We need a rotating demolition and stone grapple for compact excavators of 4 to 6.5 t. The buyers are contractors and hire yards that run the machines themselves and pay for every repair. They sort rubble, pull down small buildings, lay block stone and load timber. It has to carry 1,200 kg, open to 1.1 m between the tips, and bite with 20 kN at the tips of each side over the last two thirds of closing. A stone can catch a single point of the biting edge with 31 kN, and that must not break anything. It should turn without end with 1,250 N m, and shut from wide open in 2.5 s. A burst hose must not drop the load.

It hangs on an S40 quick coupler: 40 mm bars, 300 mm apart, 200 mm free between the cheeks. The excavator gives us two double-acting oil circuits, one with 300 bar and 30 l/min, the other with 250 bar and 10 l/min, and no electrics. Keep the whole thing under 400 kg with its coupler part, and under 1.2 m tall when shut, hoses aside. The working end has to go down a 400 mm trench. It lives in mud, dust and frost, and gets greased when somebody remembers. Worn edges should be changed on site with hand tools, and whatever drives the grip should come out without stripping the machine.

Think 150 a year, in the middle of the market: not the cheapest, but nobody will pay for show. We have cutting, bending, rolling, welding, turning, milling, boring, grinding and painting in house. Around us are foundries, forges, hardeners, platers, gear cutters, moulders and the usual hydraulics dealers.

## Design

**What the load asks**

1,200 kg weighs 11.8 kN. If a smooth stone hangs between two jaws by friction alone, at a coefficient of 0.3, 2 x 20 kN x 0.3 = 12 kN just carries it, so the 20 kN bite and the payload belong together. The turning torque fits too: with the grapple held level, 1,250 N m balances the full load about 106 mm off centre.

Held level is also the worst case for the swivel. With the jaws half shut, a load at the tips lies 0.93 m from the middle of the rotator's bearings, which makes 10.9 kN m, or about 12 with the grapple's own weight. A rotator that hangs free on a pendulum can't place a stone, so I want one for rigid mounting. At 150 a year I buy it. The unit I choose is rated 1,250 N m, 50 kN along its axis and 20 kN m of tilt, and has a two-way rotary union, so the grip oil passes through and no hose twists.

**One cylinder, lying flat**

The jaws pivot 630 mm apart and reach 590 mm to the tooth tips. They could have a cylinder each, but then there are two sets of seals, hoses and valves to repair, and still nothing to keep the jaws in step. One upright cylinder of the length I need, 502 mm between pins when open, would lift the top plate from 211 mm above the pivots by almost 300 mm and break the height limit. So one cylinder floats across the body between the jaws' upper levers.

The levers are 78 mm long and the stroke is 175 mm. The bore follows from two targets that pull apart:

- 80 mm gives 151 kN at 300 bar, and at best 150.8 x 78 / 590 = 19.9 kN at the tips. Too weak.
- 100 mm moves at 64 mm/s on 30 l/min and needs 2.7 s. Too slow.
- 90 mm gives 191 kN and 79 mm/s, so it shuts in 2.2 s.

A floating cylinder lets one jaw run ahead, so the jaws must be tied. Gear sectors at this spacing need a pitch radius of 315 mm and would fill the body. I use two crossed links, 600 mm between centres, from above the left pivot to below the right one. They leave the jaws about 4.5 degrees apart when wide open and level when shut, which no operator will mind.

The links cost something when one jaw is blocked and the other is free. Near shut they then carry about 233 kN, 117 kN each. They are arched to clear a pivot pin and the belly, and at their narrowest, near the lower eye, the middle of the 25 x 43 mm section lies 27 mm off the line between the eyes. That is 108 MPa direct plus about 400 MPa of bending. S355 would yield, so the links are cut from 450 HB wear steel.

**Body and pivots**

Closing on a stone pushes each jaw outward with up to 215 kN at its pivots. When the left jaw alone is blocked, the links push outward as well, and it is about 460 kN, 230 kN for each wall. Below the service window a wall has 58 x 12 mm left, so it sees 330 MPa before the belly plate helps. That is close to the yield of S355, so a blocked jaw is a case to test. The walls are laser-cut and creased on the brake. The walls lean in 13 degrees above the pivots to land well inside the edge of the 244 mm top plate. Doublers of 15 mm thicken them at the pivots, and shoulder strips brace the open ends sideways.

Four eyes of 20 mm plate stand out from the top plate's long edges, for chains under a smooth stone. Two chains, 210 mm apart, steady a stone that could tip off a single one. The eyes are welded through. If one alone had to catch the 1,200 kg at twice their weight, 24 kN, its weld would see about 180 MPa.

Each jaw turns on one 50 mm through pin of 42CrMo4, hardened and ground, held in both cheeks and both lever lugs. As a beam with those 230 kN at one point it sees about 440 MPa. A dirt seal at each end leaves the case-hardened bushes 40 mm of length, and they then see about 134 MPa. A welded flag makes the pin turn with the jaw, so wear stays in the bushes, which can be pressed out. The walls are welded first and the bosses bored in line afterwards, since welding would pull finished bores out of line. Shims take up what each weldment leaves.

**Jaws that wear**

Cheeks (15 mm), backs (8 mm), lips and lugs (25 mm) are wear steel, because the same strength in mild plate would eat into the 400 kg. A 101.6 x 10 mm tube carries the lugs' force out to the cheeks. At 135 mm from the pivot it takes 110 kN, or 89 MPa in bending, and about twice that when one jaw is blocked.

Teeth welded on would mean preheating and grinding on site. Mine are investment-cast 42CrMo4, quenched and tempered, with a ground seat and two M16 screws each. A heel bears on the lip's edge, so thrust doesn't shear the screws. For 31 kN at a tip, the front screw sees 31 x 222 / 130 = 53 kN, against a proof load of about 104 kN for a countersunk 10.9 screw. Three teeth face two, so they pass between each other when shut. The outer countersinks come within about 5 mm of the cheeks, too close for a full fillet, so each cheek is bevelled from both faces and welded through to the lip.

**Cylinder and oil**

The barrel is cold-drawn tube, 90 by 110 mm. At 300 bar its bore sees 152 MPa, and 170 MPa where it is widened at the port, before the oil hole's own peak, which has still to be worked out for fatigue. The cylinder is 677 mm from pin to pin when extended, and a 50 mm rod of that whole length has an Euler load of about seven times the thrust. Opening ends with the piston on the cylinder's base, after a spear on the rod has throttled the last 21 mm. Stop lugs on the jaws stand half a degree further on and take outside knocks.

A double overcentre valve is flanged straight on the base, over the closing chamber, so no hose lies between the valve and the oil that holds the load. It yields at 330 bar. Two short hoses loop from the rotator to this valve inside the body. The four supply hoses go to fixed ports on the rotator's housing.

**Putting it together, and taking it apart**

The cylinder is built and tested on the bench and pinned to the right jaw. The links go into the body, then the right jaw with its cylinder, then the left jaw. The left jaw swings in to 105 degrees, where its upper pin stands clear of the body, and the base pin goes in from the side. The link pin closes the loop. Then come the rotator, whose eight lower screws are driven from above down two grooves in its housing, the inner hoses, the adapter and the covers.

Service runs the same way: draw the link pin, run the cylinder out, undo the two inner hoses, swing each jaw in, draw its upper pin, and the cylinder comes out whole with both jaws still hanging. The valve and hose nuts are reached behind the covers, four screws each.

**Check against the brief**

- Payload 1,200 kg: met for the rotator, 12 of 20 kN m. By friction alone, and with greased pins, it holds only below about 975 mm of opening. At 1.1 m the tips give 17.8 kN, good for about 1,090 kg, so bigger stones must sit on the teeth. Dry pins can take almost 3 kN of that, which leaves about 900 kg. A friction grip should hold twice its load, so a smooth stone over 450 kg could fall. Such stones therefore get two chains under them, shackled to the eyes on the top plate. The chains are 8 mm, grade 80, rated 2 t each, and come with the grapple. They are fitted and drawn out only while the stone rests on bearers, which slows each lift.
- Opening 1.1 m: met, about 1,275 mm between the tips.
- Bite 20 kN over the last two thirds: missed with dry pins. Greased pins give 21 kN on paper where that part begins and 24 kN shut, but dry ones can take almost 3 kN of that, which leaves about 18 kN. The upper levers must be turned and lengthened to give at least 23 kN over all of that part, with links and body laid out afresh, and the bite is to be tested. Wide open it is only about 14 kN, the price of short levers and a quick stroke.
- 31 kN on one point: met at the tooth screws. The welds at the lip are to be tested. At its front nut pocket the tooth itself is bent by 31 kN x 92 mm = 2.9 kN m, and that section is still to be calculated.
- Pulling down buildings: not shown. 20 kN m of tilt allow 20 / 0.93 = 21.5 kN across the tips; the excavator's pull must be asked for, and a stronger rotator taken if it is higher.
- Turning 1,250 N m without end: endless, by the rotary union, but the torque isn't shown. The rating holds at 250 bar, all that the circuit gives, so the pressure loss has to be found, and a larger motor chosen if it tells.
- Shut in 2.5 s: met on paper at 2.2 s. With the new levers the stroke may grow to 196 mm at most, which would use up the whole 2.5 s, so the closing must be timed. The 8 mm hoses run at 10 m/s, and faster on the return when opening, so pressure loss and heat are to be tested.
- Burst hose: met by the valve's place. Its leakage is to be tested.
- S40 coupler: met, 40 mm bars at 300 mm with 200 mm between the cheeks.
- Two oil circuits, no electrics: met, one feeds the cylinder and one the rotator's motor, and nothing is electric.
- Under 400 kg: met so far, 340 kg by estimate. Two chains of 3.5 m with shackles and shortening hooks add about 13 kg, which leaves 47 kg for new levers, wider eyes with seals and bolt-on edges; to be weighed with them.
- Height 1.2 m: met, about 1,055 mm shut.
- 400 mm trench: met, 348 mm over the pivot pins' flags and end screws. Two link eyes, each 10 mm wider for its seals, bring that to about 368 mm.
- Worn edges changed on site: met for the teeth, missed for the lips and the cheeks' serrated edges, which are welded in and need a workshop. Both need bolt-on edges of wear steel, whose screws, for 31 kN at one point, and added weight are to be worked out.
- Drive out with the jaws on: met by layout. The time is to be tested.
- Price in the middle of the market: not costed. Parts and shop hours at 150 a year must be priced before release.

In mud and with rare greasing, fresh grease through ten nipples won't keep the dirt out alone. So the bushes at the pivots and in the cylinder's eyes have a dirt seal at both ends. Those of links and lugs have none, and there the need is missed: of their 25 mm they can't give up the 10 mm that two seals take. Wider eyes have to be worked out for them, with longer pins and a wider body. Frost is unanswered too: the S355 needs a toughness grade, and seals and hoses a lowest temperature.

Some other weak spots stay open. When one jaw is blocked, the body's walls come close to yield, and the bushes of pivots and link pin see about 134 MPa. Walls and belly plate must be calculated together, and the strip below the window deepened if they yield; the bushes need a pressure limit for poor greasing, or more length. The inner hoses have little bend radius to spare, 58 mm against 55, so their loop is to be tested. At the pivots the grease enters only 5 mm from each bush's inner end, so little of it may reach the outer end; that is to be tested.

The model that follows lacks three changes: the new levers, the wider eyes with seals on links and lugs, and the bolt-on edges. All three hold up its release. Of the chains it shows only the eyes.

design.py (build123d, millimetres) builds the pieces and their assembly, and ends with product, the parts list, where each made piece names the folder of its shop programs. Its other words: bodies: what moves as one, the first standing still; joins: how the copies of a body hold; joints: a tree, each at 0 in the pose drawn; flexible: thin and springy; stops: copies that meet at the end of a range; loops: pins that close a linkage; cables: drawn only; order: each copy with the way it comes from, and how far; show: about six seconds of the product at work; stands: false if it is held, hung or bolted down; mounted: what a wall, door or bench holds; part_of: the larger machine; in_place: wound, tied or threaded where it sits; yearly: how many are made in a year; spec: the ratings, loads, sizes and flows of such a product; turn: leaves its place by turning; drives: what moves each axis; tools: tool points with their payload. Part 1 of 3:

FILE: design.py
"""Rotating universal grapple for a 4 to 6.5 t excavator: S40 adapter, hydraulic rotator, welded body
and two serrated jaws that one cylinder shuts and two crossed links keep in step.

The grapple's own frame has its origin midway between the jaw pivots, x toward the three-tooth jaw,
y along the pivots and z up the rotator. A jaw's frame has its origin on the pivot, with x outward and the back upright.
"""
from math import acos, atan2, cos, degrees, radians, sin, tan

from build123d import *


# ---- Pose
LEAN, HEIGHT = 50, 798.6
SWIVEL = 33  # adapter against body
JAW_OPEN = {-1: 3, 1: 7}  # left (-1) and right (1) jaw, degrees in from an upright back
JAW_WIDEST, JAW_SHUT = 1, 75.7  # the left jaw with the piston on the cylinder's base, and lip against lip
STOP_GAP = 0.5  # degrees that are then left before the stop lugs, which take a knock
JAW_SERVICE = 105  # with the link pin drawn, a jaw swings in so far, and its upper pin stands clear of the doubler

# ---- Shop sizes
LEAD = 0.8  # lead-in chamfer of bores and shaft ends
SEAT_DEPTH, PLATE_CORNER = 1, 8  # of a band that is milled flat across a welded plate; the corners that it is clamped by
WELD_PLAY, TUBE_PLAY = 0.2, 1.6  # of a cut hole round a turned piece, and round rolled tube, that is welded in
RUN, PRESS, CLOSE_IN = 0.07, 0.08, 0.06  # play of a pin in its bush; interference of a bush, and how far that closes its bore
PITCH = {6: 1, 8: 1.25, 10: 1.5, 12: 1.75, 16: 2}
LOCK_WASHERS = {12: (19.5, 13, 2.5), 16: (25.4, 17, 3.4)}  # wedge-lock pairs: outside, bore, thickness
TAP_DRILL, CLEAR = {6: 5, 8: 6.8, 10: 8.5, 12: 10.2, 16: 14}, {8: 9, 12: 13.5, 16: 17.5}

# ---- Body
PIVOT_X, BODY_Y = 315, 125  # half the pivot spacing; half the width over the side plates
SIDE_T, SIDE_BEND_R, SIDE_LEAN, CREASE_Z = 12, 40, 13, 70
SIDE_WAIST_X, SIDE_TOP_X, SIDE_NOSE = 322, 155, 52
NOSE_BROW, NOSE_SLOPE = 14, 47  # where the nose falls back to let the upper pins pass, and at what angle
WINDOW_X, WINDOW_TOP_X, WINDOW_Z, WINDOW_LEG, WINDOW_R, WINDOW_ARCH = 160, 80, 35, 77, 22, 90  # service window
TOP_L, TOP_W, TOP_Z, TOP_T, TOP_SEAT = 316, 244, 211, 29, 244  # thickness at the milled seat, and its width
BELLY_T, BELLY_R, BELLY_Y, BELLY_END = 8, 30, 132, 300
BELLY_APEX, BELLY_KINK, BELLY_FALL, BELLY_RISE = -23, 190, 10, 2.5
NOTCH_X, NOTCH_Y, NOTCH_R = {-1: 235, 1: 176}, 106, 8  # where levers and links swing through the belly
DOUBLER_T, DOUBLER_TOP, STOP_X, STOP_TOP = 15, 130, 25, 112
DOUBLER_BEVEL = 5  # round the boss, for its welds
STRIP_L, STRIP_W, STRIP_T, STRIP_OUT = 121, 28, 12, 12  # length from the side plate's top corner; width at the foot; overhang
STRIP_HEAD_W = 42  # it widens inward to the top plate, and leaves the valve its way
CHAIN_EYE_T, CHAIN_EYE_X, CHAIN_HOLE, CHAIN_HOLE_AT = 20, 105, 18, (28, 3)  # for 2 t shackles with 16 mm pins
BOSS_D, BOSS_SPIGOT, BOSS_IN, BOSS_PROUD = 80, 74, 24, 1
BOSS_L = BOSS_IN + SIDE_T + DOUBLER_T + BOSS_PROUD
COVER_T, COVER_X, COVER_TOP_X, COVER_Z, COVER_LEG, COVER_R = 3, 251, 97, -7, 105, 22
COVER_SCREW, COVER_SCREW_L, COVER_LOW, COVER_HIGH = 8, 12, (183, 5), (64, 93)  # upper pair: x, and way up the leaning leg
SHIM_D, BASE_SHIM_D, PIN_SHIM_D, SHIM_T, SHIM_PLAY = 84, 84, 68, 1.5, 0.25  # shims are picked from 0.5 to 3 to suit each weldment; the middle size is drawn

# ---- Jaws
CHEEK_T, CHEEK_R = 15, 48
CHEEK_Y = BODY_Y + DOUBLER_T + BOSS_PROUD + SHIM_T + 2 * SHIM_PLAY + CHEEK_T
CHEEK_RISE, CHEEK_HUMP, CHEEK_END = 13, (92, 80), -396
CHEEK_THROAT = [(-CHEEK_R, -50, CHEEK_R - 1), (44, -44, 40), (135, -108, 200), (186, -163, 25)]
SERRATION = [(165, -204, 2), (213, -215, 4), (200, -259, 2), (248, -267, 4), (236, -310, 2), (270, -319, 4), (256, -377, 3)]
CHEEK_HOLE, CHEEK_HOLES = 15, [(184, -75), (260, -180), (292, -331)]
BACK_X, BACK_T, BACK_R, BACK_Z, BACK_TURN, BACK_WRAP = 322, 8, 125, -83, 76.5, 72
BACK_SEAM, JAW_W = 0.2, 330
LIP_T, LIP_TOP, LIP_L = 25, -245, 161
LIP_BEVEL, BEVEL_RUN_OUT = 6, 8  # weld bevel on both faces of a cheek along the lip, and the radius that it ends in; the weld fills it
TOOTH_Y = {-1: (-60, 60), 1: (-120, 0, 120)}
TOOTH_TAIL, TOOTH_SEAT, TOOTH_NUT_H = 5, 12, 16  # tail short of the lip's rear edge; floor under the nuts; their height
TOOTH_ROWS = [(0, 46, 38, 0, 15), (36, 52, 40, 0, 21), (132, 52, 42, 0, 35), (160, 52, 40, 0, 28), (222, 42, 38, 4, 11)]  # x, foot width, ridge width, from z, to z
TOOTH_HEEL, HEEL_L, HEEL_W = 8, (7, 11), 48  # a step that bears on the lip's edge and takes the thrust: height, length at crest and root, width
TOOTH_BOLT, TOOTH_BOLT_L, TOOTH_BOLTS, TOOTH_POCKET, SINK_D = 16, 55, (22, 130), 24.8, 35.8
TUBE_D, TUBE_WALL, TUBE_AT, TUBE_VENT = 101.6, 10, (135, -8), 4
LUG_T, LUG_Y, LUG_EYE_R, LUG_RING_R, LUG_HUB_R = 25, 33.5, 40, 68, 44
LUG_HOLLOW = (50, -120, -72)  # under the left lugs, to clear the belly
STOP_LUG = [(STOP_X, 58, 3), (45, 42, 3), (124, 45, 3), (124, 70, 6), (108, 96, 15), (STOP_X, STOP_TOP, 3)]
FLAG_T, FLAG_R, FLAG_FLAT, FLAG_STOP_L, FLAG_GAP = 10, 37, 42, 33, 1

# ---- Pins and bushes
PIVOT_D, PIVOT_SPIGOT, PIVOT_PROUD, END_PLAY = 50, 40, 3, 1
PIN_D, PIN_HEAD_D, PIN_HEAD_T = 45, 56, 8
BASE_PIN_D, EYE_R = 55, 48  # the pin that carries cylinder and links on the left jaw, and the eyes round it
PEG_D, PEG_AT, PEG_WAY, PEG_EAR_R, PEG_SUNK, PEG_CHAMFER = 30, 67, 55, 30, 5, 2  # a peg in the lug holds that pin's flag
FLAG_TAIL_R, FLAG_SLOT = 25, (35, 31)
LOCK_SCREW, LOCK_SCREW_L, LOCK_AT, LOCK_NOTCH = 10, 16, 32, 17
END_SCREW, END_SCREW_L, END_THREAD = 12, 25, 23
PIVOT_PLATE, PIN_PLATE = (70, 8), (PIN_HEAD_D, 6)  # diameter and thickness of the end plates
BUSH_WALL, GREASE_W, GREASE_DEPTH, GREASE_HOLE = 5, 4, 1, 3
PIVOT_BUSH_L, PIVOT_GREASE = 40, 5
PIN_SEAL_W = 5  # room for a dirt seal at each end of the bushes in bosses and cylinder eyes
NIPPLE, NIPPLE_PITCH, NIPPLE_THREAD, GREASE_WAY = 8, 1, 8, 4
BOSS_NIPPLE, LUG_NIPPLE, EYE_NIPPLE = 15, 170, 135  # directions in the jaw's frame, and from a cylinder eye's neck
LINK_NIPPLE = 26  # from the crown of the upper eye toward the shank, where the wall is thick
NIPPLE_BAY = 22  # a notch in the right lugs keeps their nipples away from the load

# ---- Links
LINK_L, LINK_T, LINK_EYE_R = 600, 25, 36
LINK_ARCH = [(62, -62, -37), (260, -194, -200), (512, -54, -60), (470, -44, 100), (170, -144, 200)]  # centres and radii that lift it over pivot pin and belly
LINK_LOCK = 160
UPPER_LEVER, LOWER_LEVER, LOWER_ANGLE = 78, 82, -68
LINK_Y = LUG_Y + LUG_T + SHIM_T + SHIM_PLAY

# ---- Cylinder 90/50; stations count from the base pin
BORE, BARREL_D, ROD_D = 90, 110, 50
EYE_W, ROD_EYE_R, EYE_FLAT = 64, 44, 41
WELD_ROOT, WELD_CONE, ROD_SPIGOT = 14, 50, (10, 4)  # the rod ends in a cone, and its weld to the eye fills the whole section
BASE_FLATS, BASE_HOLLOW, BASE_RECESS = 104, 30, (76, 1)  # the hollow clears the pivot pin; the recess lets oil behind the piston
BARREL_FROM, BARREL_TO, WELD_LAND, WELD_FLANK = 111, 423, 1, 30  # a vee through the wall, on the base's spigot
RELIEF_BORE, RELIEF_L, RAMP = 91, 8, 15  # the bore is wider at that weld, and at the port, so that no seal meets an edge
PORT_AT, PORT_SEAT, PORT_D, PORT_H, PORT_THREAD, OIL_D = (84, 360), 52, 32, 18, 14, 8
CHAMBER_D, CHAMBER_W = 92, 12
CUSHION_D, CUSHION_DEPTH, CUSHION_PLAY, SPEAR_L, SPEAR_TAPER = 25, 38, 0.3, 22, 6
PISTON_AT, PISTON_L, PISTON_D, PISTON_PILOT, PISTON_PILOT_L, PILOT_LEAD, PISTON_THREAD, FINE = 120, 56, 89.4, 40, 16, 0.8, 36, 2
GUIDE_T, GUIDE_W, GUIDE_PLAY, PISTON_GUIDES, GLAND_GUIDES = 1.5, 12, 0.2, (5, 39), (6, 24)
PISTON_SEAL, ROD_SEAL, WIPER = (23, 10, 80), (46, 9, 60), (74, 5.1, 58)  # grooves: start, width, root diameter
WIPER_MOUTH, WIPER_H = 55.5, 8  # housing to ISO 6195 type A: the lip stands out of the gland
SEAL_SQUEEZE = 0.7
GLAND_AT, GLAND_L, GLAND_FLANGE, GLAND_NOSE, GLAND_BORE = 352, 81, 10, (84, 16), 50.6
GLAND_THREAD, GLAND_THREAD_L, RELIEF_W = 96, 32, 4
GLAND_RING, ROD_RING, VALVE_RING = (84, 3.5), (35, 3), (10, 2)  # O-rings: bore, cord
GLAND_GROOVE, ROD_GROOVE, BACK_UP_T = (20, 6.2, 84.4), (4, 6.8, 35.2), 1.4  # start, width, root diameter; ISO 3601-2, for one back-up ring and for two
SET_SCREW, SET_SCREW_L = 8, 20  # locks the piston on the rod
SPANNER_D, SPANNER_DEPTH, SPANNER_PCD = 8, 8, {"piston": 64, "gland": 86}
PIPE_D, PIPE_WALL, UNION_NUT_L = 12, 2, 18
VALVE_FOOT, VALVE_END, VALVE_Y, VALVE_Z = (38, 44, 30), 178, (-58, 16), (59, 120)  # the foot is flanged on the base; the body reaches over the barrel
INLET_Y, INLET_Z = -44, (73, 103)
VALVE_SCREW, VALVE_SCREW_L, VALVE_THREAD, VALVE_GRID = 8, 45, 18, (24, 28)

# ---- Rotator; heights count from the underside of its flange
FLANGE_D, FLANGE_H, HOUSING_D, ROTATOR_H, ROTATOR_GAP = 240, 62, 216, 190, 1
FLANGE_SEAM, HOUSING_SEAMS, KEY_GROOVE_R, RIM_NOTCHES = 10, (100, 131), 12.5, 10
FLANGE_SCREWS, FLANGE_SCREW_R, PLUGS, PLUG_Z, DRAIN = (-36, 54, 144, 234), 110.5, (-81, -17), 25, (135, 112)
STEM_D, STEM_TOP, BEARING_D, BEARING_W, BEARINGS = 110, 168, 150, 25, (42, 126)  # two taper rollers 32922, back to back
SKIRT_D, SKIRT_FOOT, COLLAR_D, RING_NUT, DIRT_SEAL = 172, 37, 126, (134, 15), (54, 4, 162)
FEED_GROOVES, FEED_SEALS, OUTLET_AT, OUTLET_WAY = (88, 104), (80, 96, 112), ((-8, 48), (-38, 36)), 15
PILOT_LOW, PILOT_HIGH, PILOT_H, PILOT_PLAY = 140, 110, 6, 0.15
MOUNT_SCREW, MOUNT_SCREW_L, MOUNT_THREAD = 16, 55, 31
BODY_SCREW_L, BODY_SCREW_SEAT, BODY_THREAD, BODY_DRILL = 65, 45, 23, 26  # socket screws, sunk in the flange from above
LOW_PCD, LOW_START, HIGH_PCD, MOUNT_COUNT = 204, 40, 160, 8
DOWEL, DOWEL_L, DOWEL_DEPTH, LOW_DOWEL, HIGH_DOWEL = 12, 24, 16, (95, 30), (-80, 0)
PORT, PORT_PITCH, PORT_DEPTH, PORT_X, PORT_Y, GRIP_PORT_Z, TURN_PORT_Z = 18, 1.5, 14, 101, 55, 92, 154  # M18 x 1.5 ports to ISO 9974
UNION, UNION_HEX = 20, 24  # fittings of the heavy series, ISO 8434-1 12S: M20 x 1.5 nuts, and their size across flats
STUD_L, STUD_HEX, ELBOW_DROP, LONG_DROP, ELBOW_REACH, HOSE_END_L, HOSE_D = 12, 10, 36, 63, 20, 52, 15
BENT_END = (34, 30, 45, 36)  # straight, bend radius, angle, ferrule
ROTATOR_Z = TOP_Z + TOP_T

# ---- Adapter: S40 coupler standard, bars 40 at 300, 200 between the cheeks
BAR_D, BAR_SPAN, ADAPTER_GAP, BAR_PROUD, BAR_CHAMFER = 40, 300, 200, 5, 2
ADAPTER_L, ADAPTER_W, ADAPTER_T, ADAPTER_SEAT = 392, 256, 24, 244
EAR_T, BAR_Z, EAR_R, SADDLE_Z = 20, 92, 42, 88


# ---- Plane geometry
def polar(radius, angle):
    return Vector(radius * cos(radians(angle)), radius * sin(radians(angle)))


def heading(way):
    return degrees(atan2(way.Y, way.X))


def outline(corners):
    """A face through corners (x, y), or (x, y, radius) where they are rounded."""
    points, turns, edges = [Vector(*c[:2]) for c in corners], [], []
    for k, here in enumerate(points):
        back, on = (points[k - 1] - here).normalized(), (points[(k + 1) % len(points)] - here).normalized()
        r, half = corners[k][2] if len(corners[k]) > 2 else 0, radians(back.get_angle(on)) / 2
        turns.append([here + back * r / tan(half), here + (back + on).normalized() * (r / sin(half) - r), here + on * r / tan(half)] if r else [here])
    for before, turn in zip(turns[-1:] + turns, turns):
        if (turn[0] - before[-1]).length > 1e-6:
            edges.append(Edge.make_line(before[-1], turn[0]))
        if len(turn) > 1:
            edges.append(Edge.make_three_point_arc(*turn))
    face = Face(Wire(edges))
    return face if face.normal_at().Z > 0 else -face


def belt(circles):
    """The face that a belt encloses, anticlockwise round circles (x, y, radius); a negative radius is a hollow."""
    rims = [(Vector(x, y), r) for x, y, r in circles]
    runs = list(zip(rims, rims[1:] + rims[:1]))
    normals = [heading(b - a) - degrees(acos((r - s) / (b - a).length)) for (a, r), (b, s) in runs]
    edges = []
    for ((a, r), (b, s)), arrive, leave in zip(runs, normals[-1:] + normals, normals):
        sweep_angle = (leave - arrive) % 360 - (360 if r < 0 else 0)
        edges.append(Edge.make_three_point_arc(*[a + polar(r, arrive + sweep_angle * f) for f in (0, 0.5, 1)]))
        edges.append(Edge.make_line(a + polar(r, leave), b + polar(s, leave)))
    return Face(Wire(edges))


def both_sides(half):
    """Corners of a right half, from the bottom up, with their mirror images."""
    return half + [(-c[0], *c[1:]) for c in half[::-1] if c[0]]


def section(profile):
    """The half section of a round piece from corners (diameter, z)."""
    return Plane.XZ * outline([(c[0] / 2, *c[1:]) for c in profile])


def groove(start, width, root, face):
    """The half section of a groove between two diameters."""
    return section([(root, start), (face, start), (face, start + width), (root, start + width)])


def facing(origin, axis, x_dir=None):
    return Location(Plane(origin, x_dir=x_dir, z_dir=axis))


def rod(d, start, end):
    """A plain cylinder between two points: an oil way, a drilled hole or a boss."""
    way = Vector(end) - Vector(start)
    return Solid.make_cylinder(d / 2, way.length, Plane(start, z_dir=way))


def tapped(d, depth):
    """The half section of a blind tapped hole below z = 0, drilled three pitches deeper."""
    core, floor = TAP_DRILL[d], -depth - 3 * PITCH[d]
    return section([(0, 0), (d, 0), (d, -depth), (core, -depth), (core, floor), (0, floor)])


def bored(d, length):
    """A bore from z = 0 up, with a lead-in at both mouths."""
    mouth = d + 2 * LEAD
    return Solid.revolve(section([(0, 0), (mouth, 0), (d, LEAD), (d, length - LEAD), (mouth, length), (0, length)]), 360, Axis.Z)


def blind(d, depth):
    return Solid.revolve(tapped(d, depth), 360, Axis.Z)


# ---- The linkage, in the grapple's xz plane
def on_jaw(side, point, closing):
    """Where a point of a jaw lies when that jaw has closed by so many degrees."""
    turned = polar(point.length, heading(point) - closing)
    return Vector(side * (PIVOT_X + turned.X), turned.Y)


def lever_closing(side, lever, far_pin, above):
    """The heading, outward from the pivot, of a lever whose link comes from far_pin."""
    seen = Vector(side * far_pin.X - PIVOT_X, far_pin.Y)
    spread = degrees(acos((lever**2 + seen.length**2 - LINK_L**2) / (2 * lever * seen.length)))
    return heading(seen) % 360 + (-spread if above else spread)


LOWER_PIN = polar(LOWER_LEVER, LOWER_ANGLE)
LINK_END = on_jaw(1, LOWER_PIN, JAW_OPEN[1])
UPPER_PIN = polar(UPPER_LEVER, lever_closing(-1, UPPER_LEVER, LINK_END, True) + JAW_OPEN[-1])


def right_closing(left):
    return (LOWER_ANGLE - lever_closing(1, LOWER_LEVER, on_jaw(-1, UPPER_PIN, left), False)) % 360


def cylinder_length(left):
    return (on_jaw(1, UPPER_PIN, right_closing(left)) - on_jaw(-1, UPPER_PIN, left)).length


BASE_PIN, ROD_PIN = (on_jaw(side, UPPER_PIN, JAW_OPEN[side]) for side in (-1, 1))
CYLINDER_L = round(cylinder_length(JAW_OPEN[-1]), 2)
STROKE = [round(cylinder_length(closing) - CYLINDER_L, 2) for closing in (JAW_WIDEST, JAW_SHUT)]
BASE_END = PISTON_AT + STROKE[0]
ROD_L = CYLINDER_L - EYE_FLAT - PISTON_AT  # from the piston's back to the eye
ROD_LOCK = heading(-UPPER_PIN) - 55  # direction of the rod pin's lock screw, in the jaw's frame
PEG = UPPER_PIN + polar(PEG_AT, PEG_WAY)
LOW_HOLES = [tuple(polar(LOW_PCD / 2, LOW_START + 360 * k / MOUNT_COUNT))[:2] for k in range(MOUNT_COUNT)]
HIGH_HOLES = [tuple(polar(HIGH_PCD / 2, 360 * (k + 0.5) / MOUNT_COUNT))[:2] for k in range(MOUNT_COUNT)]

# The side plate's leaning leg, and the cover's
CREASE_AXIS = Axis((0, CREASE_Z, SIDE_T + SIDE_BEND_R), (1, 0, 0))
LEG = Pos(CREASE_AXIS.position) * Rot(SIDE_LEAN, 0, 0) * Pos(0, 0, -SIDE_T - SIDE_BEND_R)
LEG_L = (TOP_Z - LEG.position.Y) / cos(radians(SIDE_LEAN))
COVER_SEATS = [*[Pos(s * COVER_LOW[0], COVER_LOW[1]) for s in (-1, 1)], *[LEG * Pos(s * COVER_HIGH[0], COVER_HIGH[1]) for s in (-1, 1)]]


def belly_z(x):
    """Height of the belly plate's upper face."""
    return BELLY_APEX - min(x, BELLY_KINK) * tan(radians(BELLY_FALL)) + max(x - BELLY_KINK, 0) * tan(radians(BELLY_RISE))


def nose(back_to):
    """Corners of the nose round a pivot, from the belly up, as far back as that x."""
    return [(SIDE_NOSE, belly_z(PIVOT_X + SIDE_NOSE), 50), (SIDE_NOSE, NOSE_BROW, 30), (back_to, NOSE_BROW + (SIDE_NOSE - back_to) * tan(radians(NOSE_SLOPE)), 8)]


# ---- Adapter
def make_adapter_base():
    with BuildPart() as part:
        with BuildSketch(Plane.XY.offset(-SEAT_DEPTH)):
            RectangleRounded(ADAPTER_L, ADAPTER_W, PLATE_CORNER)
            with Locations(*HIGH_HOLES):
                Circle(CLEAR[MOUNT_SCREW] / 2, mode=Mode.SUBTRACT)
        extrude(amount=ADAPTER_T + SEAT_DEPTH)
        Box(ADAPTER_SEAT, ADAPTER_W, SEAT_DEPTH, align=(Align.CENTER, Align.CENTER, Align.MAX), mode=Mode.SUBTRACT)
        with Locations(Rot(180, 0, 0)):
            CounterSinkHole(PILOT_HIGH / 2, PILOT_HIGH / 2 + LEAD, ADAPTER_T, 90)
        with Locations(HIGH_DOWEL):
            Hole(DOWEL / 2, DOWEL_DEPTH)
    return part.part


def make_adapter_cheek():
    end, top = ADAPTER_L / 2, BAR_Z + EAR_R
    with BuildPart() as part:
        with BuildSketch():
            add(outline(both_sides([(end, 0), (end, top, EAR_R), (BAR_SPAN / 2 - 22, top, 30), (BAR_SPAN / 2 - 48, top - 26, 30), (45, SADDLE_Z, 180)])))
            with Locations((-BAR_SPAN / 2, BAR_Z), (BAR_SPAN / 2, BAR_Z)):
                Circle((BAR_D + WELD_PLAY) / 2, mode=Mode.SUBTRACT)
        extrude(amount=EAR_T)
    return part.part


BAR_L = ADAPTER_GAP + 2 * (EAR_T + BAR_PROUD)


def round_bar(d, length, bevel):
    with BuildPart() as part:
        with BuildSketch():
            Circle(d / 2)
        extrude(amount=length)
        chamfer(part.edges().filter_by(GeomType.CIRCLE), bevel)
    return part.part


def make_coupler_bar():
    return round_bar(BAR_D, BAR_L, BAR_CHAMFER)


# ---- Body
def make_top_plate():
    with BuildPart() as part:
        with BuildSketch():
            RectangleRounded(TOP_L, TOP_W, PLATE_CORNER)
        extrude(amount=TOP_T + SEAT_DEPTH)
        with Locations((0, 0, TOP_T)):
            Box(TOP_SEAT, TOP_W, SEAT_DEPTH, align=(Align.CENTER, Align.CENTER, Align.MIN), mode=Mode.SUBTRACT)
        with Locations((0, 0, TOP_T)):
            CounterSinkHole(PILOT_LOW / 2, PILOT_LOW / 2 + LEAD, TOP_T, 90)
        with Locations(*[(*at, TOP_T) for at in LOW_HOLES]):
            Hole(MOUNT_SCREW / 2, BODY_THREAD)
            Hole(TAP_DRILL[MOUNT_SCREW] / 2, BODY_DRILL)
        with Locations((*LOW_DOWEL, TOP_T)):
            Hole(DOWEL / 2, DOWEL_DEPTH)
    return part.part


def side_foot():
    """The side plate's upright part, with the pivot holes and the foot of the window."""
    with BuildSketch() as sketch:
        add(outline(both_sides([(0, BELLY_APEX, BELLY_R + BELLY_T), (BELLY_KINK, belly_z(BELLY_KINK), BELLY_R),
                                *[(PIVOT_X + x, z, r) for x, z, r in nose(SIDE_WAIST_X - PIVOT_X)], (SIDE_WAIST_X, CREASE_Z)])))
        add(outline(both_sides([(WINDOW_X, WINDOW_Z, WINDOW_R), (WINDOW_X, CREASE_Z)])), mode=Mode.SUBTRACT)
        with Locations((-PIVOT_X, 0), (PIVOT_X, 0)):
            Circle((BOSS_SPIGOT + WELD_PLAY) / 2, mode=Mode.SUBTRACT)
    return sketch.sketch


def side_leg():
    """The side plate's leaning part, from the crease up."""
    with BuildSketch() as sketch:
        add(outline(both_sides([(SIDE_WAIST_X, 0), (SIDE_TOP_X, LEG_L)])))
        add(outline(both_sides([(WINDOW_X, 0), (WINDOW_X, 13, WINDOW_R), (WINDOW_TOP_X, WINDOW_LEG, WINDOW_ARCH)])), mode=Mode.SUBTRACT)
    return sketch.sketch


def make_side_plate():
    with BuildPart() as part:
        extrude(side_foot(), amount=SIDE_T, dir=(0, 0, 1))
        revolve(part.faces().filter_by(Axis.Y).group_by(Axis.Y)[-1], CREASE_AXIS, SIDE_LEAN)
        extrude(LEG * side_leg(), amount=SIDE_T, dir=Plane(LEG).z_dir)
        with Locations(*COVER_SEATS):
            Hole(COVER_SCREW / 2, SIDE_T)
    return part.part


def cover_corners(squash=1):
    """The cover's blank, about its bend line."""
    half_bend = radians(SIDE_LEAN) * (SIDE_BEND_R + SIDE_T + COVER_T / 2) / 2
    return both_sides([(COVER_X, (COVER_Z - CREASE_Z - half_bend) * squash, COVER_R), (COVER_TOP_X, (COVER_LEG + half_bend) * squash, COVER_R)])


def make_cover():
    """Lies on the side plate's outer face, and shares its frame."""
    radius, half = SIDE_BEND_R + SIDE_T, radians(SIDE_LEAN / 2)
    corner, inner_corner = (CREASE_Z + r * tan(half) for r in (radius + COVER_T, radius))
    up_the_leg = polar(COVER_LEG + 20, SIDE_LEAN)
    mitre = Pos(CREASE_AXIS.position) * Rot(SIDE_LEAN / 2, 0, 0)
    with BuildPart() as part:
        with BuildSketch(Plane.YZ):
            add(outline([(COVER_Z - 5, -COVER_T), (corner, -COVER_T, radius + COVER_T), (corner + up_the_leg.X, up_the_leg.Y - COVER_T),
                         (inner_corner + up_the_leg.X, up_the_leg.Y), (inner_corner, 0, radius), (COVER_Z - 5, 0)]))
        extrude(amount=COVER_X, both=True)
        with BuildSketch(Plane(mitre)):
            add(outline(cover_corners(cos(half))))
        extrude(amount=2 * radius, both=True, mode=Mode.INTERSECT)
        with Locations(*COVER_SEATS):
            Hole(CLEAR[COVER_SCREW] / 2, 2 * COVER_T)
    return part.part


def make_belly_plate():
    fall, rise = radians(BELLY_FALL), radians(BELLY_RISE)
    kink, end = Vector(BELLY_KINK, belly_z(BELLY_KINK)), Vector(BELLY_END, belly_z(BELLY_END))
    low_kink = kink + polar(BELLY_T / cos((fall + rise) / 2), (BELLY_RISE - BELLY_FALL) / 2 - 90)
    low_end = end + polar(BELLY_T, BELLY_RISE - 90)
    with BuildPart() as part:
        with BuildSketch():
            add(outline(both_sides([(0, BELLY_APEX - BELLY_T / cos(fall), BELLY_R), (low_kink.X, low_kink.Y, BELLY_R + BELLY_T), (low_end.X, low_end.Y),
                                    (end.X, end.Y), (kink.X, kink.Y, BELLY_R), (0, BELLY_APEX, BELLY_R + BELLY_T)])))
        extrude(amount=BELLY_Y, both=True)
        for side, x in NOTCH_X.items():
            slope = rise if x > BELLY_KINK else -fall
            with BuildSketch(Plane((side * x, belly_z(x)), x_dir=(side * cos(slope), sin(slope)), z_dir=(-side * sin(slope), cos(slope)))):
                RectangleRounded(BELLY_END / 2, 2 * NOTCH_Y, NOTCH_R, align=(Align.MIN, Align.CENTER))
            extrude(amount=4 * BELLY_T, both=True, mode=Mode.SUBTRACT)
    return part.part


def doubler_blank():
    heel = -62
    with BuildSketch() as sketch:
        add(outline([(heel, belly_z(PIVOT_X + heel), 35), *nose(STOP_X), (STOP_X, STOP_TOP + 3, 6), (8, DOUBLER_TOP, 15), (-68, DOUBLER_TOP, 3), (-76, 40, 400)]))
        Circle((BOSS_SPIGOT + WELD_PLAY) / 2, mode=Mode.SUBTRACT)
    return sketch.sketch


def make_doubler():
    """Thickens the side plate round a pivot; its upright edge is the jaw's opening stop.
    The inner bevel covers the boss's weld to the side plate; the outer one is welded to the boss, and ground flush under the shim."""
    with BuildPart() as part:
        extrude(doubler_blank(), amount=DOUBLER_T)
        chamfer([edge for edge in part.edges().filter_by(GeomType.CIRCLE) if edge.is_closed], DOUBLER_BEVEL)
    return part.part


SHOULDER_SLOPE = heading(Vector(SIDE_WAIST_X - SIDE_TOP_X, LEG_L))


def strip_head(inward):
    """Where a shoulder strip meets the lower edge of the top plate's end, so far in from the side plate's outer face."""
    slope = radians(SHOULDER_SLOPE)
    return (TOP_L / 2 - SIDE_TOP_X) * cos(slope) - inward * tan(radians(SIDE_LEAN)) * sin(slope), inward


def make_shoulder_strip():
    """Welded to side plate and top plate, it braces the body's open end sideways. x runs down the shoulder, and y inward."""
    with BuildPart() as part:
        with BuildSketch():
            add(outline([strip_head(-STRIP_OUT), (STRIP_L, -STRIP_OUT, 2), (STRIP_L, STRIP_W - STRIP_OUT, 2), strip_head(STRIP_HEAD_W - STRIP_OUT)]))
        extrude(amount=STRIP_T)
    return part.part


def make_chain_eye():
    """Welded through to the top plate's edge and underside. x runs outward from that edge, and y up from the underside."""
    with BuildPart() as part:
        with BuildSketch():
            add(outline([(-20, 0), (-20, -6), (-8, -18), (48, -18, 20), (48, 24, 20), (0, 24), (0, 0)]))
            with Locations(CHAIN_HOLE_AT):
                Circle(CHAIN_HOLE / 2, mode=Mode.SUBTRACT)
        extrude(amount=CHAIN_EYE_T)
    return part.part


BOSS_BORE = PIVOT_D + 2 * BUSH_WALL
BOSS_GREASE = (BOSS_L - PIVOT_BUSH_L) / 2 + PIVOT_GREASE
BOSS_OUTSIDE = [(BOSS_SPIGOT - 1, BOSS_L), (BOSS_SPIGOT, BOSS_L - 0.5), (BOSS_SPIGOT, BOSS_IN), (BOSS_D, BOSS_IN), (BOSS_D, 1), (BOSS_D - 2, 0)]


def make_pivot_boss():
    with BuildPart() as part:
        revolve(section([(0, 0), (0, BOSS_L), *BOSS_OUTSIDE]), Axis.Z)
        add(bored(BOSS_BORE, BOSS_L), mode=Mode.SUBTRACT)
        add(rod(NIPPLE, (0, 0, BOSS_GREASE), (BOSS_D, 0, BOSS_GREASE)), mode=Mode.SUBTRACT)
    return part.part


def ring_plate(outer, inner, thickness):
    with BuildPart() as part:
        with BuildSketch():
            Circle(outer / 2)
            Circle(inner / 2, mode=Mode.SUBTRACT)
        extrude(amount=thickness)
    return part.part


def make_thrust_shim():
    return ring_plate(SHIM_D, PIVOT_D + 1, SHIM_T)


def make_base_shim():
    return ring_plate(BASE_SHIM_D, BASE_PIN_D + 1, SHIM_T)


def make_pin_shim():
    return ring_plate(PIN_SHIM_D, PIN_D + 1, SHIM_T)


# ---- Jaws
def cheek_blank():
    back_corner = BACK_Z + BACK_R * tan(radians(BACK_TURN / 2))
    hump = back_corner + (BACK_X - CHEEK_HUMP[0]) * tan(radians(90 - BACK_TURN))
    with BuildSketch() as sketch:
        add(outline([*CHEEK_THROAT, *SERRATION, (BACK_X, CHEEK_END), (BACK_X, back_corner, BACK_R),
                     (CHEEK_HUMP[0], hump, CHEEK_HUMP[1]), (-CHEEK_R, CHEEK_R * tan(radians(45 - CHEEK_RISE / 2)), CHEEK_R - 1)]))
        with Locations(*CHEEK_HOLES):
            Circle(CHEEK_HOLE / 2, mode=Mode.SUBTRACT)
    return sketch.sketch


def lip_bevel():
    """Runs along the lip in the cheek's face z = 0, and ends in a cone where the back begins."""
    with BuildPart() as part:
        with Locations((BACK_X - LIP_BEVEL + BEVEL_RUN_OUT, LIP_TOP)):
            Cone(BEVEL_RUN_OUT, 0, BEVEL_RUN_OUT, align=(Align.CENTER, Align.CENTER, Align.MIN))
        with BuildSketch(Plane.XZ.offset(-LIP_TOP)):
            add(outline([(BACK_X - LIP_BEVEL, 0), (BACK_X, 0), (BACK_X, LIP_BEVEL)]))
        extrude(amount=LIP_L, dir=(0, -1, 0))
    return part.part


def make_jaw_cheek():
    """It is welded through to the lip, since the tooth bolts' countersinks leave no room for a full fillet."""
    bevel = lip_bevel()
    with BuildPart() as part:
        extrude(cheek_blank(), amount=CHEEK_T)
        add(bored(PIVOT_D, CHEEK_T), mode=Mode.SUBTRACT)
        add(bevel, mode=Mode.SUBTRACT)
        mirror(bevel, about=Plane.XY.offset(CHEEK_T / 2), mode=Mode.SUBTRACT)
    return part.part


def make_jaw_back():
    centre, inner = Vector(BACK_X - BACK_R, BACK_Z), BACK_R + BACK_SEAM
    with BuildPart() as part:
        with BuildSketch():
            with BuildLine():
                arcs = [CenterArc(centre, r, 0, BACK_WRAP) for r in (inner, inner + BACK_T)]
                Polyline(arcs[0] @ 0, (centre.X + inner, LIP_TOP), (centre.X + inner + BACK_T, LIP_TOP), arcs[1] @ 0)
                Line(arcs[0] @ 1, arcs[1] @ 1)
            make_face()
        extrude(amount=JAW_W / 2, both=True, dir=(0, 0, 1))
    return part.part


def lip_holes(side):
    return [(TOOTH_TAIL + x, y) for y in TOOTH_Y[side] for x in TOOTH_BOLTS]


def lip(side):
    """x runs from the back's edge to the tip; the bolts are sunk in the inner face, z = 0."""
    with BuildPart() as part:
        with BuildSketch():
            RectangleRounded(LIP_L, JAW_W, 1, align=(Align.MIN, Align.CENTER))
        extrude(amount=LIP_T)
        with Locations(*[facing(at, (0, 0, -1)) for at in lip_holes(side)]):
            CounterSinkHole(CLEAR[TOOTH_BOLT] / 2, SINK_D / 2, LIP_T, 90)
    return part.part


def make_two_tooth_lip():
    return lip(-1)


def make_three_tooth_lip():
    return lip(1)


def tooth_body():
    with BuildPart() as part:
        for x, foot, ridge, low, high in TOOTH_ROWS:
            with BuildSketch(Plane.YZ.offset(x)):
                add(outline(both_sides([(foot / 2, low), (ridge / 2, high, 3)])))
        loft(ruled=True)
    return part.part


HEEL_X = LIP_L - TOOTH_TAIL
TOOTH_RELIEF = [(HEEL_X - 8, 0), (HEEL_X - 4, 2, 3), (HEEL_X, 2, 1.5), (HEEL_X, 0)]  # clears the lip's corner, and lets the wheel run out


def make_tooth():
    """Bolt-on tooth, pushed home against the lip's edge on a bare seat; the hexagon pockets hold the nuts."""
    with BuildPart() as part:
        add(tooth_body())
        with BuildSketch(Plane.XZ):
            add(outline([(HEEL_X, 1), (HEEL_X, -TOOTH_HEEL, 1), (HEEL_X + HEEL_L[0], -TOOTH_HEEL, 2), (HEEL_X + HEEL_L[1], 1)]))
        extrude(amount=HEEL_W / 2, both=True)
        extrude(Plane.XZ * outline(TOOTH_RELIEF), amount=HEEL_W, both=True, mode=Mode.SUBTRACT)
        with BuildSketch(Plane.XY.offset(TOOTH_SEAT)):
            with Locations(*[(x, 0) for x in TOOTH_BOLTS]):
                RegularPolygon(TOOTH_POCKET / 2, 6, major_radius=False)
            fillet(vertices(), 1)
        extrude(amount=TOOTH_BOLT_L, mode=Mode.SUBTRACT)
        fillet(part.edges().filter_by(Plane.XY).filter_by_position(Axis.Z, TOOTH_SEAT, TOOTH_SEAT), 0.5)
        with Locations(*[(x, 0) for x in TOOTH_BOLTS]):
            Hole(CLEAR[TOOTH_BOLT] / 2)
    return part.part


TUBE_L = 2 * (CHEEK_Y - CHEEK_T)


def make_cross_tube():
    """The cheeks close both ends, so it is vented for welding."""
    with BuildPart() as part:
        add(ring_plate(TUBE_D, TUBE_D - 2 * TUBE_WALL, TUBE_L))
        add(rod(TUBE_VENT, (0, 0, TUBE_L / 2), (TUBE_D, 0, TUBE_L / 2)), mode=Mode.SUBTRACT)
    return part.part


LUG_BORE, EYE_BORE = PIN_D + 2 * BUSH_WALL, BASE_PIN_D + 2 * BUSH_WALL
LUG_BORES = {-1: [(Vector(), PIVOT_D), (UPPER_PIN, BASE_PIN_D)], 1: [(Vector(), PIVOT_D), (UPPER_PIN, PIN_D), (LOWER_PIN, LUG_BORE)]}
LUG_RIMS = {-1: [(PEG.X, PEG.Y, PEG_EAR_R), (UPPER_PIN.X, UPPER_PIN.Y, EYE_R), (0, 0, LUG_HUB_R), LUG_HOLLOW], 1: [(at.X, at.Y, LUG_EYE_R) for at in (UPPER_PIN, LOWER_PIN)]}
ROD_LOCK_AT = UPPER_PIN + polar(LOCK_AT, ROD_LOCK)
LUG_NIPPLE_SEAT = facing(LOWER_PIN + polar(LUG_EYE_R, LUG_NIPPLE) + (0, 0, LUG_T / 2), polar(1, LUG_NIPPLE))


def lug_blank(side):
    with BuildSketch() as sketch:
        add(belt([*LUG_RIMS[side], (*TUBE_AT, LUG_RING_R)]))
        with Locations((TUBE_AT[0] - (TUBE_PLAY - WELD_PLAY) / 2, TUBE_AT[1])):  # the jig lays the tube against the far side of its hole
            Circle((TUBE_D + TUBE_PLAY) / 2, mode=Mode.SUBTRACT)
        if side < 0:
            with Locations(PEG):
                Circle((PEG_D + WELD_PLAY) / 2, mode=Mode.SUBTRACT)
        else:
            with Locations(LOWER_PIN + polar(2 * LUG_EYE_R, LUG_NIPPLE)):
                RectangleRounded(2 * LUG_EYE_R, NIPPLE_BAY, 5, rotation=LUG_NIPPLE, mode=Mode.SUBTRACT)
    return sketch.sketch


def lever_lug(side):
    with BuildPart() as part:
        extrude(lug_blank(side), amount=LUG_T, dir=(0, 0, 1))
        for at, d in LUG_BORES[side]:
            add(Pos(at) * bored(d, LUG_T), mode=Mode.SUBTRACT)
        if side > 0:
            with Locations(LUG_NIPPLE_SEAT):
                Hole(NIPPLE / 2, LUG_EYE_R / 2)
            with Locations(ROD_LOCK_AT):
                Hole(LOCK_SCREW / 2)
    return part.part


def make_left_lever_lug():
    return lever_lug(-1)


def make_right_lever_lug():
    return lever_lug(1)


PEG_L = LINK_Y + LINK_T + FLAG_T + PIVOT_PROUD - LUG_Y - PEG_SUNK


def make_flag_peg():
    """Its foot lies sunk in the near lug, and is plug-welded there."""
    return round_bar(PEG_D, PEG_L, PEG_CHAMFER)


def make_stop_lug():
    with BuildPart() as part:
        extrude(outline(STOP_LUG), amount=DOUBLER_T)
    return part.part


def make_flag_stop():
    near, far = FLAG_FLAT + FLAG_GAP, FLAG_FLAT + FLAG_GAP + FLAG_STOP_L
    with BuildPart() as part:
        extrude(outline([(near, -FLAG_R, 1), (far - 9, -FLAG_R, 6), (far + 2, 0, 80), (far - 9, FLAG_R, 6), (near, FLAG_R, 1)]), amount=FLAG_T)
    return part.part


# ---- Pins, bushes and links
def make_pin_flag():
    with BuildPart() as part:
        with BuildSketch():
            add(outline([(-FLAG_R, -FLAG_R, FLAG_R), (FLAG_FLAT, -FLAG_R, 1), (FLAG_FLAT, FLAG_R, 1), (-FLAG_R, FLAG_R, FLAG_R)]))
            Circle((PIVOT_SPIGOT + WELD_PLAY) / 2, mode=Mode.SUBTRACT)
        extrude(amount=FLAG_T)
    return part.part


def make_base_flag():
    with BuildPart() as part:
        with BuildSketch():
            add(belt([(0, 0, BASE_PIN_D / 2), (PEG_AT, 0, FLAG_TAIL_R)]))
            Circle((PIVOT_SPIGOT + WELD_PLAY) / 2, mode=Mode.SUBTRACT)
            with Locations((PEG_AT, 0)):
                SlotOverall(*FLAG_SLOT, mode=Mode.SUBTRACT)
        extrude(amount=FLAG_T)
    return part.part


PIVOT_L = 2 * CHEEK_Y + END_PLAY
LINK_PIN_L = 2 * (LINK_Y + LINK_T + SHIM_PLAY)
ROD_PIN_L = 2 * (LUG_Y + LUG_T + SHIM_PLAY)
PIN_NOSE = (2, 3)  # lead-in: less in diameter, over this length
UNDERCUT = (3, 0.4)  # for the grinding wheel: width, depth


def pin_shank(d, length):
    return [(d - RUN - PIN_NOSE[0], length), (d - RUN, length - PIN_NOSE[1]), (d - RUN, 0)]


def undercut(d, start):
    """The half section of a rounded relief beside a shoulder."""
    width, root = UNDERCUT[0], d - 2 * UNDERCUT[1]
    return section([(root, start, width / 2), (d + width, start), (d + width, start + width), (root, start + width, width / 2)])


def flagged_pin(d, length):
    """The flag is welded on the spigot."""
    end = -FLAG_T - PIVOT_PROUD
    with BuildPart() as part:
        revolve(section([(0, length), *pin_shank(d, length), (PIVOT_SPIGOT, 0), (PIVOT_SPIGOT, end + 1), (PIVOT_SPIGOT - 2, end), (0, end)]), Axis.Z)
        revolve(undercut(PIVOT_SPIGOT, -UNDERCUT[0]), Axis.Z, mode=Mode.SUBTRACT)
        add(Pos(Z=length) * blind(END_SCREW, END_THREAD), mode=Mode.SUBTRACT)
    return part.part


def make_pivot_pin():
    return flagged_pin(PIVOT_D, PIVOT_L)


def make_base_pin():
    """Stands still in the left lugs; cylinder and links turn on it in their bushes."""
    return flagged_pin(BASE_PIN_D, LINK_PIN_L)


def headed_pin(length):
    """The notch in the head takes the head of a lock screw."""
    with BuildPart() as part:
        revolve(section([(0, length), *pin_shank(PIN_D, length), (PIN_HEAD_D, 0), (PIN_HEAD_D, 1 - PIN_HEAD_T), (PIN_HEAD_D - 2, -PIN_HEAD_T), (0, -PIN_HEAD_T)]), Axis.Z)
        revolve(undercut(PIN_D, 0), Axis.Z, mode=Mode.SUBTRACT)
        add(Pos(Z=length) * blind(END_SCREW, END_THREAD), mode=Mode.SUBTRACT)
        with Locations((LOCK_AT, 0)):
            Hole(LOCK_NOTCH / 2)
    return part.part


def make_link_pin():
    return headed_pin(LINK_PIN_L)


def make_rod_pin():
    return headed_pin(ROD_PIN_L)


def make_pivot_end_plate():
    return ring_plate(PIVOT_PLATE[0], CLEAR[END_SCREW], PIVOT_PLATE[1])


def make_pin_end_plate():
    return ring_plate(PIN_PLATE[0], CLEAR[END_SCREW], PIN_PLATE[1])


BUSHES = {"pivot": (PIVOT_D, PIVOT_BUSH_L, PIVOT_GREASE), "eye": (PIN_D, EYE_W - 2 * PIN_SEAL_W, EYE_W / 2 - PIN_SEAL_W), "lug": (PIN_D, LUG_T, LUG_T / 2),
          "base": (BASE_PIN_D, EYE_W - 2 * PIN_SEAL_W, EYE_W / 2 - PIN_SEAL_W), "link": (BASE_PIN_D, LINK_T, LINK_T / 2)}  # bore, length, grease groove


def bush(bore, length, grease):
    """Grease passes from the outer groove through two holes to the inner one."""
    outer = bore + 2 * BUSH_WALL + PRESS
    with BuildPart() as part:
        with BuildSketch():
            Circle(outer / 2)
        extrude(amount=length)
        chamfer(part.edges().filter_by(GeomType.CIRCLE), LEAD)
        add(bored(bore + CLOSE_IN, length), mode=Mode.SUBTRACT)
        revolve(groove(grease - GREASE_W / 2, GREASE_W, bore + 2 * (BUSH_WALL - GREASE_DEPTH), outer + 1), Axis.Z, mode=Mode.SUBTRACT)
        revolve(groove(grease - GREASE_W / 2, GREASE_W, bore + 2 * GREASE_DEPTH, bore - 1), Axis.Z, mode=Mode.SUBTRACT)
        add(rod(GREASE_HOLE, (-outer, 0, grease), (outer, 0, grease)), mode=Mode.SUBTRACT)
    return part.part


def make_pivot_bush():
    return bush(*BUSHES["pivot"])


def make_eye_bush():
    return bush(*BUSHES["eye"])


def make_lug_bush():
    return bush(*BUSHES["lug"])


def make_base_bush():
    return bush(*BUSHES["base"])


def make_link_bush():
    return bush(*BUSHES["link"])


LINK_EYES = [Vector(0, 0), Vector(LINK_L, 0)]
LINK_BORES = list(zip(LINK_EYES, (EYE_BORE, PIN_D)))
LINK_LOCK_AT = LINK_EYES[1] + polar(LOCK_AT, LINK_LOCK)
LINK_CREST = Vector(LINK_ARCH[-1][:2])
LINK_CROWN = heading(LINK_CREST) + degrees(acos((EYE_R - LINK_ARCH[-1][2]) / LINK_CREST.length))  # where the back leaves the upper eye
LINK_NIPPLE_SEAT = Rot(0, 0, LINK_CROWN) * facing((EYE_R, -LINK_NIPPLE, LINK_T / 2), (1, 0, 0))
LINK_WAY_L = EYE_R - 10


def link_blank():
    return belt([(0, 0, EYE_R), *LINK_ARCH[:3], (LINK_L, 0, LINK_EYE_R), *LINK_ARCH[3:]])


def nipple_hole(seat, depth):
    """A tapped mouth, and a fine way on to the bush's groove."""
    floor = NIPPLE_THREAD + 3 * NIPPLE_PITCH
    return [seat * rod(d, (0, 0, 1), (0, 0, -deep)) for d, deep in ((NIPPLE, NIPPLE_THREAD), (NIPPLE - NIPPLE_PITCH, floor), (GREASE_WAY, depth))]


def make_link():
    with BuildPart() as part:
        extrude(link_blank(), amount=LINK_T, dir=(0, 0, 1))
        for at, d in LINK_BORES:
            add(Pos(at) * bored(d, LINK_T), mode=Mode.SUBTRACT)
        with Locations(LINK_LOCK_AT):
            Hole(LOCK_SCREW / 2)
        add(nipple_hole(LINK_NIPPLE_SEAT, LINK_WAY_L), mode=Mode.SUBTRACT)
    return part.part


# ---- Cylinder: z runs from base to rod, x points to the ports
ROD_NIPPLE_SEAT = facing(polar(ROD_EYE_R, EYE_NIPPLE) + (0, 0, EYE_W / 2), polar(1, EYE_NIPPLE))


def make_cylinder_eye():
    """The rod's eye: z along the pin; the rod is welded to the flat on +x."""
    with BuildPart() as part:
        with BuildSketch():
            Circle(ROD_EYE_R)
        extrude(amount=EYE_W)
        chamfer(part.edges().filter_by(GeomType.CIRCLE), 1)
        add(bored(LUG_BORE, EYE_W), mode=Mode.SUBTRACT)
        split(bisect_by=Plane.YZ.offset(EYE_FLAT), keep=Keep.BOTTOM)
        with Locations(facing((EYE_FLAT, 0, EYE_W / 2), (1, 0, 0))):
            Hole((ROD_SPIGOT[0] + WELD_PLAY) / 2, ROD_SPIGOT[1] + 0.5)
        add(nipple_hole(ROD_NIPPLE_SEAT, ROD_EYE_R / 2), mode=Mode.SUBTRACT)
    return part.part


VEE_ROOT = RELIEF_BORE + 2 * WELD_LAND
VEE_W = (BARREL_D - VEE_ROOT) / 2 * tan(radians(WELD_FLANK))
BASE_SHOULDER = [(RELIEF_BORE - 0.1 - 2, BASE_END), (RELIEF_BORE - 0.1, BASE_END - 1), (RELIEF_BORE - 0.1, BARREL_FROM), (VEE_ROOT, BARREL_FROM), (BARREL_D, BARREL_FROM - VEE_W)]
BASE_PIVOT = polar(UPPER_LEVER, heading(UPPER_PIN) - JAW_SERVICE + 90)  # the pivot pin, in the base's xz plane, with the jaw swung in
BASE_NIPPLE_SEAT = Rot(0, EYE_NIPPLE, 0) * Pos(Z=EYE_R)
VALVE_HOLES = [(PORT_AT[0] + sx * VALVE_GRID[0] / 2, sy * VALVE_GRID[1] / 2) for sx in (-1, 1) for sy in (-1, 1)]


def base_waste():
    """What is milled away round the base's eye, seen along the pin."""
    touch, way, out = BASE_PIVOT * (EYE_R / UPPER_LEVER), heading(BASE_PIVOT), BARREL_D
    with BuildSketch() as sketch:
        with BuildLine():
            ThreePointArc((EYE_R, 0), (0, -EYE_R), touch)
            hollow = ThreePointArc(touch, BASE_PIVOT + polar(BASE_HOLLOW, (way - 90) / 2), BASE_PIVOT + (0, BASE_HOLLOW))
            Polyline(hollow @ 1, (-out, (hollow @ 1).Y), (-out, -out), (out, -out), (out, BASE_FLATS), (EYE_R, BASE_FLATS), (EYE_R, 0))
        make_face()
    return sketch.sketch


def make_cylinder_base():
    """Base and eye in one; the valve is flanged on its back, over the port."""
    with BuildPart() as part:
        revolve(section([(0, -EYE_R - 1), (BARREL_D, -EYE_R - 1), *BASE_SHOULDER[::-1], (0, BASE_END)]), Axis.Z)
        with Locations((0, 0, BASE_END)):
            CounterBoreHole(CUSHION_D / 2, BASE_RECESS[0] / 2, BASE_RECESS[1], CUSHION_DEPTH)
        with BuildSketch(Plane.XY.offset(BASE_FLATS)):
            Rectangle(2 * BARREL_D, 2 * BARREL_D)
            Rectangle(2 * BARREL_D, EYE_W, mode=Mode.SUBTRACT)
        extrude(amount=-BASE_FLATS - BARREL_D, mode=Mode.SUBTRACT)
        extrude(Plane.XZ * base_waste(), amount=BARREL_D, both=True, mode=Mode.SUBTRACT)
        add(facing((0, -EYE_W / 2, 0), (0, 1, 0)) * bored(EYE_BORE, EYE_W), mode=Mode.SUBTRACT)
        add(rod(OIL_D, (0, 0, PORT_AT[0]), (EYE_R, 0, PORT_AT[0])), mode=Mode.SUBTRACT)
        for station, y in VALVE_HOLES:
            add(facing((EYE_R, y, station), (1, 0, 0)) * blind(VALVE_SCREW, VALVE_THREAD), mode=Mode.SUBTRACT)
        add(nipple_hole(BASE_NIPPLE_SEAT, EYE_R / 2), mode=Mode.SUBTRACT)
    return part.part


def ramp(d):
    """Length of the slope from that diameter to the bore."""
    return (d - BORE) / 2 / tan(radians(RAMP))


THREAD_FROM = BARREL_TO - GLAND_THREAD_L
BARREL_MOUTH = [(GLAND_THREAD + 0.4, THREAD_FROM - RELIEF_W), (GLAND_THREAD - 3, THREAD_FROM - RELIEF_W), (BORE, THREAD_FROM - RELIEF_W - 5)]


BARREL_RELIEF = [(RELIEF_BORE, BARREL_FROM), (RELIEF_BORE, BARREL_FROM + RELIEF_L), (BORE, BARREL_FROM + RELIEF_L + ramp(RELIEF_BORE))]
BARREL_CHAMBER = [(d, PORT_AT[1] + s * (CHAMBER_W / 2 + run)) for s, d, run in ((1, BORE, ramp(CHAMBER_D)), (1, CHAMBER_D, 0), (-1, CHAMBER_D, 0), (-1, BORE, ramp(CHAMBER_D)))]

def make_barrel():
    with BuildPart() as part:
        revolve(section([(VEE_ROOT, BARREL_FROM), (BARREL_D, BARREL_FROM + VEE_W), (BARREL_D, BARREL_TO - 1), (BARREL_D - 2, BARREL_TO), (GLAND_THREAD, BARREL_TO),
                         (GLAND_THREAD, THREAD_FROM), (BARREL_MOUTH[0][0], THREAD_FROM), *BARREL_MOUTH, *BARREL_CHAMBER, *BARREL_RELIEF[::-1]]), Axis.Z)
        add(rod(PORT_D + WELD_PLAY, (PORT_SEAT, 0, PORT_AT[1]), (BARREL_D, 0, PORT_AT[1])), mode=Mode.SUBTRACT)
        add(rod(OIL_D, (0, 0, PORT_AT[1]), (BARREL_D, 0, PORT_AT[1])), mode=Mode.SUBTRACT)
    return part.part


ROD_THREAD_L = PISTON_L - PISTON_PILOT_L
SPEAR_D = CUSHION_D - CUSHION_PLAY
ROD_NOSE = [(CUSHION_D - 3, -SPEAR_L), (SPEAR_D, SPEAR_TAPER - SPEAR_L), (SPEAR_D, 0), (PISTON_THREAD - 3, 0), (PISTON_THREAD, 1.5), (PISTON_THREAD, ROD_THREAD_L),
            (PISTON_PILOT - 2, ROD_THREAD_L), (PISTON_PILOT - RUN, ROD_THREAD_L + 1), (PISTON_PILOT - RUN, PISTON_L), (ROD_D - 2, PISTON_L), (ROD_D - RUN, PISTON_L + 4)]
ROD_TIP = [(ROD_SPIGOT[0] - 1, ROD_L + ROD_SPIGOT[1]), (ROD_SPIGOT[0], ROD_L + ROD_SPIGOT[1] - 0.5), (ROD_SPIGOT[0], ROD_L), (WELD_ROOT, ROD_L),
           (ROD_D - RUN, ROD_L - (ROD_D - RUN - WELD_ROOT) / 2 * tan(radians(WELD_CONE)))]
ROD_GROOVES = [(ROD_THREAD_L - RELIEF_W, RELIEF_W, PISTON_THREAD - 3), (ROD_THREAD_L + ROD_GROOVE[0], *ROD_GROOVE[1:])]


def make_piston_rod():
    """z = 0 at the piston's back; the spear behind it cushions the end of the opening stroke."""
    with BuildPart() as part:
        revolve(section([(0, -SPEAR_L), *ROD_NOSE, *ROD_TIP[::-1], (0, ROD_TIP[0][1])]), Axis.Z)
        for cut in ROD_GROOVES:
            revolve(groove(*cut, ROD_D), Axis.Z, mode=Mode.SUBTRACT)
    return part.part


PISTON_GROOVES = [PISTON_SEAL, *[(z, GUIDE_W + GUIDE_PLAY, BORE - 2 * GUIDE_T) for z in PISTON_GUIDES]]
SET_SCREW_Z = PISTON_GUIDES[0] + GUIDE_W / 2


def make_piston():
    with BuildPart() as part:
        with BuildSketch():
            Circle(PISTON_D / 2)
        extrude(amount=PISTON_L)
        chamfer(part.edges().filter_by(GeomType.CIRCLE), 1)
        revolve(section([(0, 0), (PISTON_THREAD, 0), (PISTON_THREAD, ROD_THREAD_L - 1), (PISTON_PILOT, ROD_THREAD_L - 1), (PISTON_PILOT, PISTON_L - 3),
                         (PISTON_PILOT + 2 * PILOT_LEAD, PISTON_L), (0, PISTON_L)]), Axis.Z, mode=Mode.SUBTRACT)
        for cut in PISTON_GROOVES:
            revolve(groove(*cut, BORE), Axis.Z, mode=Mode.SUBTRACT)
        add(rod(SET_SCREW, (0, 0, SET_SCREW_Z), (BORE, 0, SET_SCREW_Z)), mode=Mode.SUBTRACT)
        with GridLocations(0, SPANNER_PCD["piston"], 1, 2):
            Hole(SPANNER_D / 2, SPANNER_DEPTH)
    return part.part


GLAND_SHOULDER = GLAND_L - GLAND_FLANGE
GLAND_THREAD_FROM = GLAND_SHOULDER - GLAND_THREAD_L + 2
GLAND_OUTSIDE = [(GLAND_NOSE[0] - 2, 0), (GLAND_NOSE[0], 1), (GLAND_NOSE[0], GLAND_NOSE[1] - 3), (BORE - 2, GLAND_NOSE[1] - 3), (BORE - RUN, GLAND_NOSE[1]), (BORE - RUN, GLAND_THREAD_FROM - 3),
                 (GLAND_THREAD, GLAND_THREAD_FROM), (GLAND_THREAD, GLAND_SHOULDER), (BARREL_D, GLAND_SHOULDER), (BARREL_D, GLAND_L - 2), (BARREL_D - 4, GLAND_L)]
GLAND_OUTER_GROOVES = [GLAND_GROOVE, (GLAND_SHOULDER - RELIEF_W, RELIEF_W, GLAND_THREAD - 3)]
GLAND_INNER_GROOVES = [*[(z, GUIDE_W + GUIDE_PLAY, ROD_D + 2 * GUIDE_T) for z in GLAND_GUIDES], ROD_SEAL, WIPER]


def make_gland():
    with BuildPart() as part:
        revolve(section([(0, 0), *GLAND_OUTSIDE, (0, GLAND_L)]), Axis.Z)
        add(bored(GLAND_BORE, GLAND_L), mode=Mode.SUBTRACT)
        for cut in GLAND_OUTER_GROOVES:
            revolve(groove(*cut, BARREL_D), Axis.Z, mode=Mode.SUBTRACT)
        for cut in GLAND_INNER_GROOVES:
            revolve(groove(*cut, ROD_D), Axis.Z, mode=Mode.SUBTRACT)
        with Locations((0, 0, GLAND_L)):
            Hole(WIPER_MOUTH / 2, GLAND_L - WIPER[0])
        with Locations(*[(0, s * SPANNER_PCD["gland"] / 2, GLAND_L) for s in (-1, 1)]):
            Hole(SPANNER_D / 2, SPANNER_DEPTH)
    return part.part
